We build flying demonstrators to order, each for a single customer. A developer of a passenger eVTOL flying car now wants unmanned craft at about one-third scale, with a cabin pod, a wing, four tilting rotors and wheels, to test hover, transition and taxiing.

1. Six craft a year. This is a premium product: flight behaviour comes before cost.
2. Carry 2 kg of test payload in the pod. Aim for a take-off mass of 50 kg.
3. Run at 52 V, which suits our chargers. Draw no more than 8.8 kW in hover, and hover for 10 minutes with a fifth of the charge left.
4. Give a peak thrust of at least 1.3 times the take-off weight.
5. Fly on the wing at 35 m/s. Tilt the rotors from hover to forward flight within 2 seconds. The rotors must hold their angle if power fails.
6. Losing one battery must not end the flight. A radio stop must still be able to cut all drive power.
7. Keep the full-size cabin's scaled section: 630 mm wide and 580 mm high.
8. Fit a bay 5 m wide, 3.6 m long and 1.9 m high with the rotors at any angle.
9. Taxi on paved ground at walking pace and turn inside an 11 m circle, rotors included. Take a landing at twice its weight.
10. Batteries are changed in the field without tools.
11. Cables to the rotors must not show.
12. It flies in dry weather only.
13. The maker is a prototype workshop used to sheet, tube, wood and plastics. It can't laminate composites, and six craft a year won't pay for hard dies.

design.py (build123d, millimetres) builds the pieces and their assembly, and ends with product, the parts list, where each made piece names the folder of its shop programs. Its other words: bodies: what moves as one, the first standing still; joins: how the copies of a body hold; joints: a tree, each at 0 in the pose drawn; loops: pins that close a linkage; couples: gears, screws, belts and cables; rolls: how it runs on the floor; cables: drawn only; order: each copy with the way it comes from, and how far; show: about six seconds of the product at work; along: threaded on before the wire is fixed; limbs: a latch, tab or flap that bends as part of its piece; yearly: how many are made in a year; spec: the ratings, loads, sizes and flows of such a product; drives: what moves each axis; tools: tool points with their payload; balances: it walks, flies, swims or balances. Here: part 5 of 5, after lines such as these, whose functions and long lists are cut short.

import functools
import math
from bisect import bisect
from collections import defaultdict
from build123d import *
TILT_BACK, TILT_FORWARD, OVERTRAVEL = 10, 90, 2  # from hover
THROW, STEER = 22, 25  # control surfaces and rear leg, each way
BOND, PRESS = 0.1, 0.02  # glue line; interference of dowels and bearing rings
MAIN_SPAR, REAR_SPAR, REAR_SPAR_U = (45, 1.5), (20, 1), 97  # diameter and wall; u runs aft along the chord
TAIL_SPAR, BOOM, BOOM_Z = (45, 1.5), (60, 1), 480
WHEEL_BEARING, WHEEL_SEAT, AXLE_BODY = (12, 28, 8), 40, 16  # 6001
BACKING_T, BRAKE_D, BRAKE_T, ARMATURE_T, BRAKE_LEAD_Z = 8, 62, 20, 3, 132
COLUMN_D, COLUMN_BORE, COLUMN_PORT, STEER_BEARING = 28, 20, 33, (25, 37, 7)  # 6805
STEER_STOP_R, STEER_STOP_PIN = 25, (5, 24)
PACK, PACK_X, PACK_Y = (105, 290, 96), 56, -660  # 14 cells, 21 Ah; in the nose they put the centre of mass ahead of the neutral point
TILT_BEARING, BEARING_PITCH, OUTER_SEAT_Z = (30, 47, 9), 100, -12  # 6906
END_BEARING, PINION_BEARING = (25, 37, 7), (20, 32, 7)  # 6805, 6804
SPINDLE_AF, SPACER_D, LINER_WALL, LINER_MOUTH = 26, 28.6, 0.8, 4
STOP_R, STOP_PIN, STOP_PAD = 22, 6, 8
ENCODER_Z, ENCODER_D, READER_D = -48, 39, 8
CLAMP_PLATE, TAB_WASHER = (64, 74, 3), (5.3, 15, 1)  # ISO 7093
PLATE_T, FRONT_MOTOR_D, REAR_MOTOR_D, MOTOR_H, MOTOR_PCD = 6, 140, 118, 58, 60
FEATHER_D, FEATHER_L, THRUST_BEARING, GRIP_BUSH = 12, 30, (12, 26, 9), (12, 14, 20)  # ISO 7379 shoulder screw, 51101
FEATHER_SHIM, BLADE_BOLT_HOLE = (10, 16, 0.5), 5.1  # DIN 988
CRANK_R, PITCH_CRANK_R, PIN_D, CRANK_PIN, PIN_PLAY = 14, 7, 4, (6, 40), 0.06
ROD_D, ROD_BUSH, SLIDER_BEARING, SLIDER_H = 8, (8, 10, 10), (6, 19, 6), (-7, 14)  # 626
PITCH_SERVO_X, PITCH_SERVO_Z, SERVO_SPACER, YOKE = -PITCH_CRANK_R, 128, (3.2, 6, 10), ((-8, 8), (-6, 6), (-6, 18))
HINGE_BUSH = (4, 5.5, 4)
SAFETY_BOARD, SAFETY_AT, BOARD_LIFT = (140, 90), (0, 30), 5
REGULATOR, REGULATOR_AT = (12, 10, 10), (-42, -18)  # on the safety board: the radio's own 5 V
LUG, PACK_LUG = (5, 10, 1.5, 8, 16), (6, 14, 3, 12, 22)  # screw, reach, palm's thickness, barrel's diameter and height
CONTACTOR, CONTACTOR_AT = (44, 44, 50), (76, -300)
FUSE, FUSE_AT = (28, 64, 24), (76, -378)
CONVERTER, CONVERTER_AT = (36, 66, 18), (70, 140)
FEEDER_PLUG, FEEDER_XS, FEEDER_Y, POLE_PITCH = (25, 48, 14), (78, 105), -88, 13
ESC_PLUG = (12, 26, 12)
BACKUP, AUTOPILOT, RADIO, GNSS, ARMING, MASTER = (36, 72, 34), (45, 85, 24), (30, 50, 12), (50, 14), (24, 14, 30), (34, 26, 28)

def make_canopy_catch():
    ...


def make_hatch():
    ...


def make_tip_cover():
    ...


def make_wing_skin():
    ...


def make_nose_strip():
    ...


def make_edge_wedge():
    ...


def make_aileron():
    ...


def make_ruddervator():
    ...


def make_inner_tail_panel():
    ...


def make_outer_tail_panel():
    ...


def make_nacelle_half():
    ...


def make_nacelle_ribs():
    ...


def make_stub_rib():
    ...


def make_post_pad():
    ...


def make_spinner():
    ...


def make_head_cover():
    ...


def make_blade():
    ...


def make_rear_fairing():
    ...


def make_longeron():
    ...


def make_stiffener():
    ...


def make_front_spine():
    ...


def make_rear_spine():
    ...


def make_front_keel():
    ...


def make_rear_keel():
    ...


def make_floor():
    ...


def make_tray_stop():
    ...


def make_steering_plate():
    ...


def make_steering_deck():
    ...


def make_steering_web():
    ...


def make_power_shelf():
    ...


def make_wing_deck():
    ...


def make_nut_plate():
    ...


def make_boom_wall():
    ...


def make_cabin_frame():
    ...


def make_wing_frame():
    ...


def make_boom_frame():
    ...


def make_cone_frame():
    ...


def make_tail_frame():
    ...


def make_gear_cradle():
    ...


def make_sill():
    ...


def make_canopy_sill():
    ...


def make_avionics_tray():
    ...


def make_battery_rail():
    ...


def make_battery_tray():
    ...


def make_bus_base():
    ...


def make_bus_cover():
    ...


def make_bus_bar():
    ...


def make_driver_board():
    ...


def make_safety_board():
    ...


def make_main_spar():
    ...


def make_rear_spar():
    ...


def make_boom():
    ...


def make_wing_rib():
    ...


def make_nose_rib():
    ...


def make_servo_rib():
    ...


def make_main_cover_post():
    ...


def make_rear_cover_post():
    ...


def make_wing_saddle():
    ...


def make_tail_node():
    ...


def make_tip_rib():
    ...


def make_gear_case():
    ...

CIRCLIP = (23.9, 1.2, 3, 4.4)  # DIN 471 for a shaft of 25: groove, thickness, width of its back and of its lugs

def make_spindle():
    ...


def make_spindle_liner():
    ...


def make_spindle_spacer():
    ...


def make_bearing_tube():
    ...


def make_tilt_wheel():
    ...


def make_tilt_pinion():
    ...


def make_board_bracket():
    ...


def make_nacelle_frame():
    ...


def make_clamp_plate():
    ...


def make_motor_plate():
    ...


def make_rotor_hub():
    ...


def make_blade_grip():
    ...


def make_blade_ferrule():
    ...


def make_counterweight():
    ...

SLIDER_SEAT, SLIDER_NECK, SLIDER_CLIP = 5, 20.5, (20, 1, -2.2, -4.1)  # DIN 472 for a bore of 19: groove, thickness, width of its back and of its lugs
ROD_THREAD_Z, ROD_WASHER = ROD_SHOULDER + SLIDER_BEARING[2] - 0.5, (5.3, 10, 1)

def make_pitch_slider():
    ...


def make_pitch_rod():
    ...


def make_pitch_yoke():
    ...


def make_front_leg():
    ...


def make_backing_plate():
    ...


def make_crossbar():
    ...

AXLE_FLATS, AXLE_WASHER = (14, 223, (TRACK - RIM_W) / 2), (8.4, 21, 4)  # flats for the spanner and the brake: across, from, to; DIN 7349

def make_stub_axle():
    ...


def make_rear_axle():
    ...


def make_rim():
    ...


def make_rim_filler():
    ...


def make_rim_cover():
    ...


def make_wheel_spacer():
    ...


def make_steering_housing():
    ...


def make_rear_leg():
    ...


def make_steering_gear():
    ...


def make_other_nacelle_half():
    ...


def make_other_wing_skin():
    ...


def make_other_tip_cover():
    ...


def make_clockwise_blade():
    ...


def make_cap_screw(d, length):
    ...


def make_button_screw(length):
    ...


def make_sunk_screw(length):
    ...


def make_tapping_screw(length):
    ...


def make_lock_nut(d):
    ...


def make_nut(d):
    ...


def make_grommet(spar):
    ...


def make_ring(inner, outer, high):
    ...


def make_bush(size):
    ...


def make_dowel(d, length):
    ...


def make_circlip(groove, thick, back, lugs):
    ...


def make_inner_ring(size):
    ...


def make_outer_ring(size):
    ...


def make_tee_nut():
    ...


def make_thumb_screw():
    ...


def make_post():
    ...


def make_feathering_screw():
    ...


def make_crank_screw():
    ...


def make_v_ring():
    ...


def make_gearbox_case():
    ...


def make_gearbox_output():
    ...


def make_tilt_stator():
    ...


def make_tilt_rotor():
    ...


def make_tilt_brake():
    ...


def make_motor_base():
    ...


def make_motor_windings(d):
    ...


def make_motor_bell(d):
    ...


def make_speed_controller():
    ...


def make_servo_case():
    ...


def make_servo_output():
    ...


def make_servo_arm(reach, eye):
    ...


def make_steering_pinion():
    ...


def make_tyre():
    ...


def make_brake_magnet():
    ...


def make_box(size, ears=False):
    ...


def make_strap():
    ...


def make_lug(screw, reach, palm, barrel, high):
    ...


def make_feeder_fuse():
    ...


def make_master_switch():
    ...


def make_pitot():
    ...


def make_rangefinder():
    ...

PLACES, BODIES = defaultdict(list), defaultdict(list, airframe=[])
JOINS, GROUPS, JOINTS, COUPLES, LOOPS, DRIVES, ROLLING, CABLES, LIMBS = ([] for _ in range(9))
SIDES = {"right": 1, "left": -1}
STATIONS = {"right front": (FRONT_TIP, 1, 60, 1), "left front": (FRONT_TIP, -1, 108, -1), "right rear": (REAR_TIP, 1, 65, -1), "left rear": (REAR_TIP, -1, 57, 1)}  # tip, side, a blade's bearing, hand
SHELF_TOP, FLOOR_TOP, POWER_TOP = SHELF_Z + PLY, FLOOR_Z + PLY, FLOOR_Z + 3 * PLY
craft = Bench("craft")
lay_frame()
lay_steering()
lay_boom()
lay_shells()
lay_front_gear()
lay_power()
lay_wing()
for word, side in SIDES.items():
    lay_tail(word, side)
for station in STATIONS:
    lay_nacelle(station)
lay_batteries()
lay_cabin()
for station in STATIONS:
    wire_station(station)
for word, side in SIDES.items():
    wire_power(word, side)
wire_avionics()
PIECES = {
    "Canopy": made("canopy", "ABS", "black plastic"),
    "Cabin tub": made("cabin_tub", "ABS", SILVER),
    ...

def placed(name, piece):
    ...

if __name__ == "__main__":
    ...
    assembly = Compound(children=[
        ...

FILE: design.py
        *placed("Right upper skin", make_wing_skin()),  # Right upper skin
        *placed("Left lower skin", make_wing_skin()),  # Left lower skin
        *placed("Left upper skin", make_other_wing_skin()),  # Left upper skin
        *placed("Right lower skin", make_other_wing_skin()),  # Right lower skin
        *placed("Right upper tip cover", make_tip_cover()),  # Right upper tip cover
        *placed("Left lower tip cover", make_tip_cover()),  # Left lower tip cover
        *placed("Left upper tip cover", make_other_tip_cover()),  # Left upper tip cover
        *placed("Right lower tip cover", make_other_tip_cover()),  # Right lower tip cover
        *placed("Aileron", make_aileron()),  # Aileron
        *placed("Ruddervator", make_ruddervator()),  # Ruddervator
        *placed("Inner tail panel", make_inner_tail_panel()),  # Inner tail panel
        *placed("Outer tail panel", make_outer_tail_panel()),  # Outer tail panel
        *placed("Rear fairing", make_rear_fairing()),  # Rear fairing
        *placed("Hatch", make_hatch()),  # Hatch
        *placed("Nacelle half", make_nacelle_half()),  # Nacelle half
        *placed("Other nacelle half", make_other_nacelle_half()),  # Other nacelle half
        *placed("Spinner", make_spinner()),  # Spinner
        *placed("Head cover", make_head_cover()),  # Head cover
        *placed("Blade", make_blade()),  # Blade
        *placed("Clockwise blade", make_clockwise_blade()),  # Clockwise blade
        *placed("Sill", make_sill()),  # Sill
        *placed("Canopy sill", make_canopy_sill()),  # Canopy sill
        *placed("Longeron", make_longeron()),  # Longeron
        *placed("Floor", make_floor()),  # Floor
        *placed("Power shelf", make_power_shelf()),  # Power shelf
        *placed("Wing deck", make_wing_deck()),  # Wing deck
        *placed("Boom wall", make_boom_wall()),  # Boom wall
        *placed("Cabin frame", make_cabin_frame()),  # Cabin frame
        *placed("Wing frame", make_wing_frame()),  # Wing frame
        *placed("Boom frame", make_boom_frame()),  # Boom frame
        *placed("Cone frame", make_cone_frame()),  # Cone frame
        *placed("Tail frame", make_tail_frame()),  # Tail frame
        *placed("Gear cradle", make_gear_cradle()),  # Gear cradle
        *placed("Avionics tray", make_avionics_tray()),  # Avionics tray
        *placed("Battery rail", make_battery_rail()),  # Battery rail
        *placed("Battery tray", make_battery_tray()),  # Battery tray
        *placed("Tray stop", make_tray_stop()),  # Tray stop
        *placed("Steering web", make_steering_web()),  # Steering web
        *placed("Steering deck", make_steering_deck()),  # Steering deck
        *placed("Front spine", make_front_spine()),  # Front spine
        *placed("Rear spine", make_rear_spine()),  # Rear spine
        *placed("Front keel", make_front_keel()),  # Front keel
        *placed("Rear keel", make_rear_keel()),  # Rear keel
        *placed("Stiffener", make_stiffener()),  # Stiffener
        *placed("Wing rib", make_wing_rib()),  # Wing rib
        *placed("Nose rib", make_nose_rib()),  # Nose rib
        *placed("Servo rib", make_servo_rib()),  # Servo rib
        *placed("Bus base", make_bus_base()),  # Bus base
        *placed("Board bracket", make_board_bracket()),  # Board bracket
        *placed("Spindle liner", make_spindle_liner()),  # Spindle liner
        *placed("Rim filler", make_rim_filler()),  # Rim filler
        *placed("Canopy catch", make_canopy_catch()),  # Canopy catch
        *placed("Edge wedge", make_edge_wedge()),  # Edge wedge
        *placed("Post pad", make_post_pad()),  # Post pad
        *placed("Stub rib", make_stub_rib()),  # Stub rib
        *placed("Nacelle ribs", make_nacelle_ribs()),  # Nacelle ribs
        *placed("Bus cover", make_bus_cover()),  # Bus cover
        *placed("Main cover post", make_main_cover_post()),  # Main cover post
        *placed("Rear cover post", make_rear_cover_post()),  # Rear cover post
        *placed("Bus bar", make_bus_bar()),  # Bus bar
        *placed("Driver board", make_driver_board()),  # Driver board
        *placed("Safety board", make_safety_board()),  # Safety board
        *placed("Crossbar", make_crossbar()),  # Crossbar
        *placed("Boom", make_boom()),  # Boom
        *placed("Nose strip", make_nose_strip()),  # Nose strip
        *placed("Rear spar", make_rear_spar()),  # Rear spar
        *placed("Front leg", make_front_leg()),  # Front leg
        *placed("Backing plate", make_backing_plate()),  # Backing plate
        *placed("Nut plate", make_nut_plate()),  # Nut plate
        *placed("Motor plate", make_motor_plate()),  # Motor plate
        *placed("Clamp plate", make_clamp_plate()),  # Clamp plate
        *placed("Steering plate", make_steering_plate()),  # Steering plate
        *placed("Rim cover", make_rim_cover()),  # Rim cover
        *placed("Rim", make_rim()),  # Rim
        *placed("Wheel spacer", make_wheel_spacer()),  # Wheel spacer
        *placed("Spindle spacer", make_spindle_spacer()),  # Spindle spacer
        *placed("Steering housing", make_steering_housing()),  # Steering housing
        *placed("Main spar", make_main_spar()),  # Main spar
        *placed("Wing saddle", make_wing_saddle()),  # Wing saddle
        *placed("Tail node", make_tail_node()),  # Tail node
        *placed("Tip rib", make_tip_rib()),  # Tip rib
        *placed("Gear case", make_gear_case()),  # Gear case
        *placed("Spindle", make_spindle()),  # Spindle
        *placed("Bearing tube", make_bearing_tube()),  # Bearing tube
        *placed("Tilt wheel", make_tilt_wheel()),  # Tilt wheel
        *placed("Rotor hub", make_rotor_hub()),  # Rotor hub
        *placed("Blade grip", make_blade_grip()),  # Blade grip
        *placed("Blade ferrule", make_blade_ferrule()),  # Blade ferrule
        *placed("Counterweight", make_counterweight()),  # Counterweight
        *placed("Pitch slider", make_pitch_slider()),  # Pitch slider
        *placed("Pitch yoke", make_pitch_yoke()),  # Pitch yoke
        *placed("Rear leg", make_rear_leg()),  # Rear leg
        *placed("Steering gear", make_steering_gear()),  # Steering gear
        *placed("Nacelle frame", make_nacelle_frame()),  # Nacelle frame
        *placed("Tilt pinion", make_tilt_pinion()),  # Tilt pinion
        *placed("Pitch rod", make_pitch_rod()),  # Pitch rod
        *placed("Stub axle", make_stub_axle()),  # Stub axle
        *placed("Rear axle", make_rear_axle()),  # Rear axle
        *placed("Screw M3x8", make_cap_screw(3, 8)),  # Screw M3x8
        *placed("Screw M3x10", make_cap_screw(3, 10)),  # Screw M3x10
        *placed("Screw M3x12", make_cap_screw(3, 12)),  # Screw M3x12
        *placed("Screw M3x16", make_cap_screw(3, 16)),  # Screw M3x16
        *placed("Screw M3x20", make_cap_screw(3, 20)),  # Screw M3x20
        *placed("Screw M4x10", make_cap_screw(4, 10)),  # Screw M4x10
        *placed("Screw M5x8", make_cap_screw(5, 8)),  # Screw M5x8
        *placed("Screw M5x12", make_cap_screw(5, 12)),  # Screw M5x12
        *placed("Screw M5x16", make_cap_screw(5, 16)),  # Screw M5x16
        *placed("Screw M5x40", make_cap_screw(5, 40)),  # Screw M5x40
        *placed("Screw M5x50", make_cap_screw(5, 50)),  # Screw M5x50
        *placed("Screw M6x10", make_cap_screw(6, 10)),  # Screw M6x10
        *placed("Screw M6x16", make_cap_screw(6, 16)),  # Screw M6x16
        *placed("Screw M8x25", make_cap_screw(8, 25)),  # Screw M8x25
        *placed("Button screw M4x8", make_button_screw(8)),  # Button screw M4x8
        *placed("Button screw M4x12", make_button_screw(12)),  # Button screw M4x12
        *placed("Sunk screw M4x12", make_sunk_screw(12)),  # Sunk screw M4x12
        *placed("Sunk screw M4x16", make_sunk_screw(16)),  # Sunk screw M4x16
        *placed("Tapping screw 6.5", make_tapping_screw(6.5)),  # Tapping screw 6.5
        *placed("Tapping screw 9.5", make_tapping_screw(9.5)),  # Tapping screw 9.5
        *placed("Nut M4", make_nut(4)),  # Nut M4
        *placed("Nut M5", make_nut(5)),  # Nut M5
        *placed("Lock nut M3", make_lock_nut(3)),  # Lock nut M3
        *placed("Lock nut M5", make_lock_nut(5)),  # Lock nut M5
        *placed("Lock nut M8", make_lock_nut(8)),  # Lock nut M8
        *placed("Wheel bearing inner ring", make_inner_ring(WHEEL_BEARING)),  # Wheel bearing inner ring
        *placed("Wheel bearing outer ring", make_outer_ring(WHEEL_BEARING)),  # Wheel bearing outer ring
        *placed("Steering bearing inner ring", make_inner_ring(STEER_BEARING)),  # Steering bearing inner ring
        *placed("Steering bearing outer ring", make_outer_ring(STEER_BEARING)),  # Steering bearing outer ring
        *placed("Slider bearing inner ring", make_inner_ring(SLIDER_BEARING)),  # Slider bearing inner ring
        *placed("Slider bearing outer ring", make_outer_ring(SLIDER_BEARING)),  # Slider bearing outer ring
        *placed("Pinion bearing inner ring", make_inner_ring(PINION_BEARING)),  # Pinion bearing inner ring
        *placed("Pinion bearing outer ring", make_outer_ring(PINION_BEARING)),  # Pinion bearing outer ring
        *placed("End bearing inner ring", make_inner_ring(END_BEARING)),  # End bearing inner ring
        *placed("End bearing outer ring", make_outer_ring(END_BEARING)),  # End bearing outer ring
        *placed("Tilt bearing inner ring", make_inner_ring(TILT_BEARING)),  # Tilt bearing inner ring
        *placed("Tilt bearing outer ring", make_outer_ring(TILT_BEARING)),  # Tilt bearing outer ring
        *placed("Dowel 4x12", make_dowel(4, 12)),  # Dowel 4x12
        *placed("Dowel 4x16", make_dowel(4, 16)),  # Dowel 4x16
        *placed("Dowel 4x30", make_dowel(4, 30)),  # Dowel 4x30
        *placed("Dowel 5x24", make_dowel(*STEER_STOP_PIN)),  # Dowel 5x24
        *placed("Dowel 6x12", make_dowel(6, 12)),  # Dowel 6x12
        *placed("Dowel 6x14", make_dowel(6, 14)),  # Dowel 6x14
        *placed("Dowel 6x40", make_dowel(*CRANK_PIN)),  # Dowel 6x40
        *placed("Washer M5", make_ring(*TAB_WASHER)),  # Washer M5
        *placed("Rod washer", make_ring(*ROD_WASHER)),  # Rod washer
        *placed("Feathering shim", make_ring(*FEATHER_SHIM)),  # Feathering shim
        *placed("Servo spacer", make_ring(*SERVO_SPACER)),  # Servo spacer
        *placed("Wing grommet", make_grommet(MAIN_SPAR)),  # Wing grommet
        *placed("Tail grommet", make_grommet(TAIL_SPAR)),  # Tail grommet
        *placed("Thrust housing washer", make_ring(THRUST_BEARING[0] + 1, THRUST_BEARING[1], THRUST_BEARING[2] / 2)),  # Thrust housing washer
        *placed("Thrust shaft washer", make_ring(THRUST_BEARING[0], THRUST_BEARING[1], THRUST_BEARING[2] / 2)),  # Thrust shaft washer
        *placed("Feathering screw", make_feathering_screw()),  # Feathering screw
        *placed("Crank screw", make_crank_screw()),  # Crank screw
        *placed("Grip bush", make_bush(GRIP_BUSH)),  # Grip bush
        *placed("Rod bush", make_bush(ROD_BUSH)),  # Rod bush
        *placed("Hinge bush", make_bush(HINGE_BUSH)),  # Hinge bush
        *placed("Washer M8", make_ring(*AXLE_WASHER)),  # Washer M8
        *placed("Steering pinion", make_steering_pinion()),  # Steering pinion
        *placed("Circlip 25", make_circlip(*CIRCLIP)),  # Circlip 25
        *placed("Circlip 19", make_circlip(*SLIDER_CLIP)),  # Circlip 19
        *placed("V-ring", make_v_ring()),  # V-ring
        *placed("Stop pad", make_ring(STOP_PIN - 0.3, STOP_PAD, 6)),  # Stop pad
        *placed("Tee nut M5", make_tee_nut()),  # Tee nut M5
        *placed("Thumb screw", make_thumb_screw()),  # Thumb screw
        *placed("Post", make_post()),  # Post
        *placed("Board spacer", make_ring(3.2, 7, BOARD_LIFT)),  # Board spacer
        *placed("Gearbox case", make_gearbox_case()),  # Gearbox case
        *placed("Gearbox output", make_gearbox_output()),  # Gearbox output
        *placed("Tilt stator", make_tilt_stator()),  # Tilt stator
        *placed("Tilt rotor", make_tilt_rotor()),  # Tilt rotor
        *placed("Tilt brake", make_tilt_brake()),  # Tilt brake
        *placed("Encoder ring", make_ring(SPACER_D + BOND, ENCODER_D, 6)),  # Encoder ring
        *placed("Encoder head", make_dowel(READER_D, 12)),  # Encoder head
        *placed("Front motor base", make_motor_base()),  # Front motor base
        *placed("Front motor windings", make_motor_windings(FRONT_MOTOR_D)),  # Front motor windings
        *placed("Front motor bell", make_motor_bell(FRONT_MOTOR_D)),  # Front motor bell
        *placed("Rear motor base", make_motor_base()),  # Rear motor base
        *placed("Rear motor windings", make_motor_windings(REAR_MOTOR_D)),  # Rear motor windings
        *placed("Rear motor bell", make_motor_bell(REAR_MOTOR_D)),  # Rear motor bell
        *placed("Speed controller", make_speed_controller()),  # Speed controller
        *placed("Servo case", make_servo_case()),  # Servo case
        *placed("Servo output", make_servo_output()),  # Servo output
        *placed("Servo arm", make_servo_arm(CRANK_R, PIN_D)),  # Servo arm
        *placed("Pitch crank", make_servo_arm(PITCH_CRANK_R, 3)),  # Pitch crank
        *placed("Tyre", make_tyre()),  # Tyre
        *placed("Brake magnet", make_brake_magnet()),  # Brake magnet
        *placed("Brake armature", make_ring(30, BRAKE_D, ARMATURE_T)),  # Brake armature
        *placed("Battery pack", make_box(PACK)),  # Battery pack
        *placed("Battery strap", make_strap()),  # Battery strap
        *placed("Contactor", make_box(CONTACTOR, True)),  # Contactor
        *placed("Fuse holder", make_box(FUSE, True)),  # Fuse holder
        *placed("Feeder fuse", make_feeder_fuse()),  # Feeder fuse
        *placed("Rear feeder fuse", make_feeder_fuse()),  # Rear feeder fuse
        *placed("Converter", make_box(CONVERTER, True)),  # Converter
        *placed("Cable lug", make_lug(*LUG)),  # Cable lug
        *placed("Rear cable lug", make_lug(*LUG)),  # Rear cable lug
        *placed("Pack lug", make_lug(*PACK_LUG)),  # Pack lug
        *placed("Feeder connector", make_box(FEEDER_PLUG)),  # Feeder connector
        *placed("Nacelle plug", make_box(ESC_PLUG)),  # Nacelle plug
        *placed("Autopilot", make_box(AUTOPILOT, True)),  # Autopilot
        *placed("Arming plug", make_box(ARMING, True)),  # Arming plug
        *placed("Master switch", make_master_switch()),  # Master switch
        *placed("Radio", make_box(RADIO)),  # Radio
        *placed("Regulator", make_box(REGULATOR)),  # Regulator
        *placed("Satellite receiver", make_dowel(*GNSS)),  # Satellite receiver
        *placed("Backup battery", make_box(BACKUP)),  # Backup battery
        *placed("Rangefinder", make_rangefinder()),  # Rangefinder
        *placed("Airspeed probe", make_pitot()),  # Airspeed probe
    ])


def every(axis, value):
    return {f"{station} {axis}": value for station in STATIONS}


def surfaces(angle):
    return {f"{word} {surface}": angle for word in SIDES for surface in ("aileron", "ruddervator")}


product = {
    "name": "Quad tilt-rotor eVTOL demonstrator",
    "yearly": 6,
    "pieces": PIECES,
    "bodies": dict(BODIES),
    "joins": JOINS,
    "joints": JOINTS,
    "couples": COUPLES,
    "loops": LOOPS,
    "limbs": LIMBS,
    "drives": DRIVES,
    "tools": [{"on": "Floor-1", "at": [0, 65, FLOOR_TOP], "payload_kg": 2}],
    "balances": True,
    "rolls": {"along": [0, -1, 0], "wheels": ROLLING},
    # 24 V rail, 16 A in transition and 32 A peak: either of two 33 A converters on the packs' fused outlets, or the backup battery, joined on the safety board.
    #   The master switch has a pole in each of these three sources.
    #   A trunk (24 V, 10 A fuse, 7.3 A peak, CAN) runs to each driver board, and on through the spindle to the speed controller and its pitch servo (1 A).
    #   Each driver board has leads to its tilt motor (5 A peak), brake (0.3 A) and surface servo (1 A), and makes 5 V for the encoder and the Hall sensors.
    #   The safety board has fused leads to each contactor coil, both wheel brakes (0.4 A), the steering servo (1 A) and the flight controller.
    # 5 V rail, 1 A: from the flight controller to the satellite receiver, the rangefinder and the airspeed probe.
    #   The radio has 5 V of its own from the regulator on the safety board, so a stop works without the flight controller.
    # CAN: a front and a rear line, each from one speed controller's terminator to the other's, with the flight controller on a short stub in the middle.
    # Stop: two loops, each with its own fuse, plug, pole of the arming plug and radio relay, hold one contactor each; no processor lies in them.
    #   One broken loop leaves the craft flying on one pack. With both open the rotors, tilt drives and servos lose their supply, and the tilt brakes close.
    # The wheel brakes need power: parked on a slope, the craft needs chocks.
    "cables": CABLES,
    "order": GROUPS + craft.steps,
    "show": [{"move": {**every("rotor", 360), **every("tilt", 15), "roll": 300, "steering": 15}, "seconds": 1.2, "steady": True},  # taxis on its rotors' thrust
             {"move": {**every("rotor", 900), **every("tilt", 0), **every("pitch", 5), "steering": 0}, "seconds": 1, "steady": True},  # hover
             {"move": {**every("rotor", 1980), **every("tilt", TILT_FORWARD), **every("pitch", 52)}, "seconds": 1.8, "steady": True},  # transition
             {"move": {**every("rotor", 2340), **surfaces(THROW)}, "seconds": 0.6, "steady": True},  # cruise
             {"move": {**every("rotor", 2700), **surfaces(-THROW)}, "seconds": 0.6, "steady": True},
             {"move": {**every("rotor", 3600), **every("tilt", 0), **every("pitch", 0), **surfaces(0)}, "seconds": 1.6, "steady": True}],
    "spec": {"grams": 50000, "volts": 52, "watts": 8800},
}
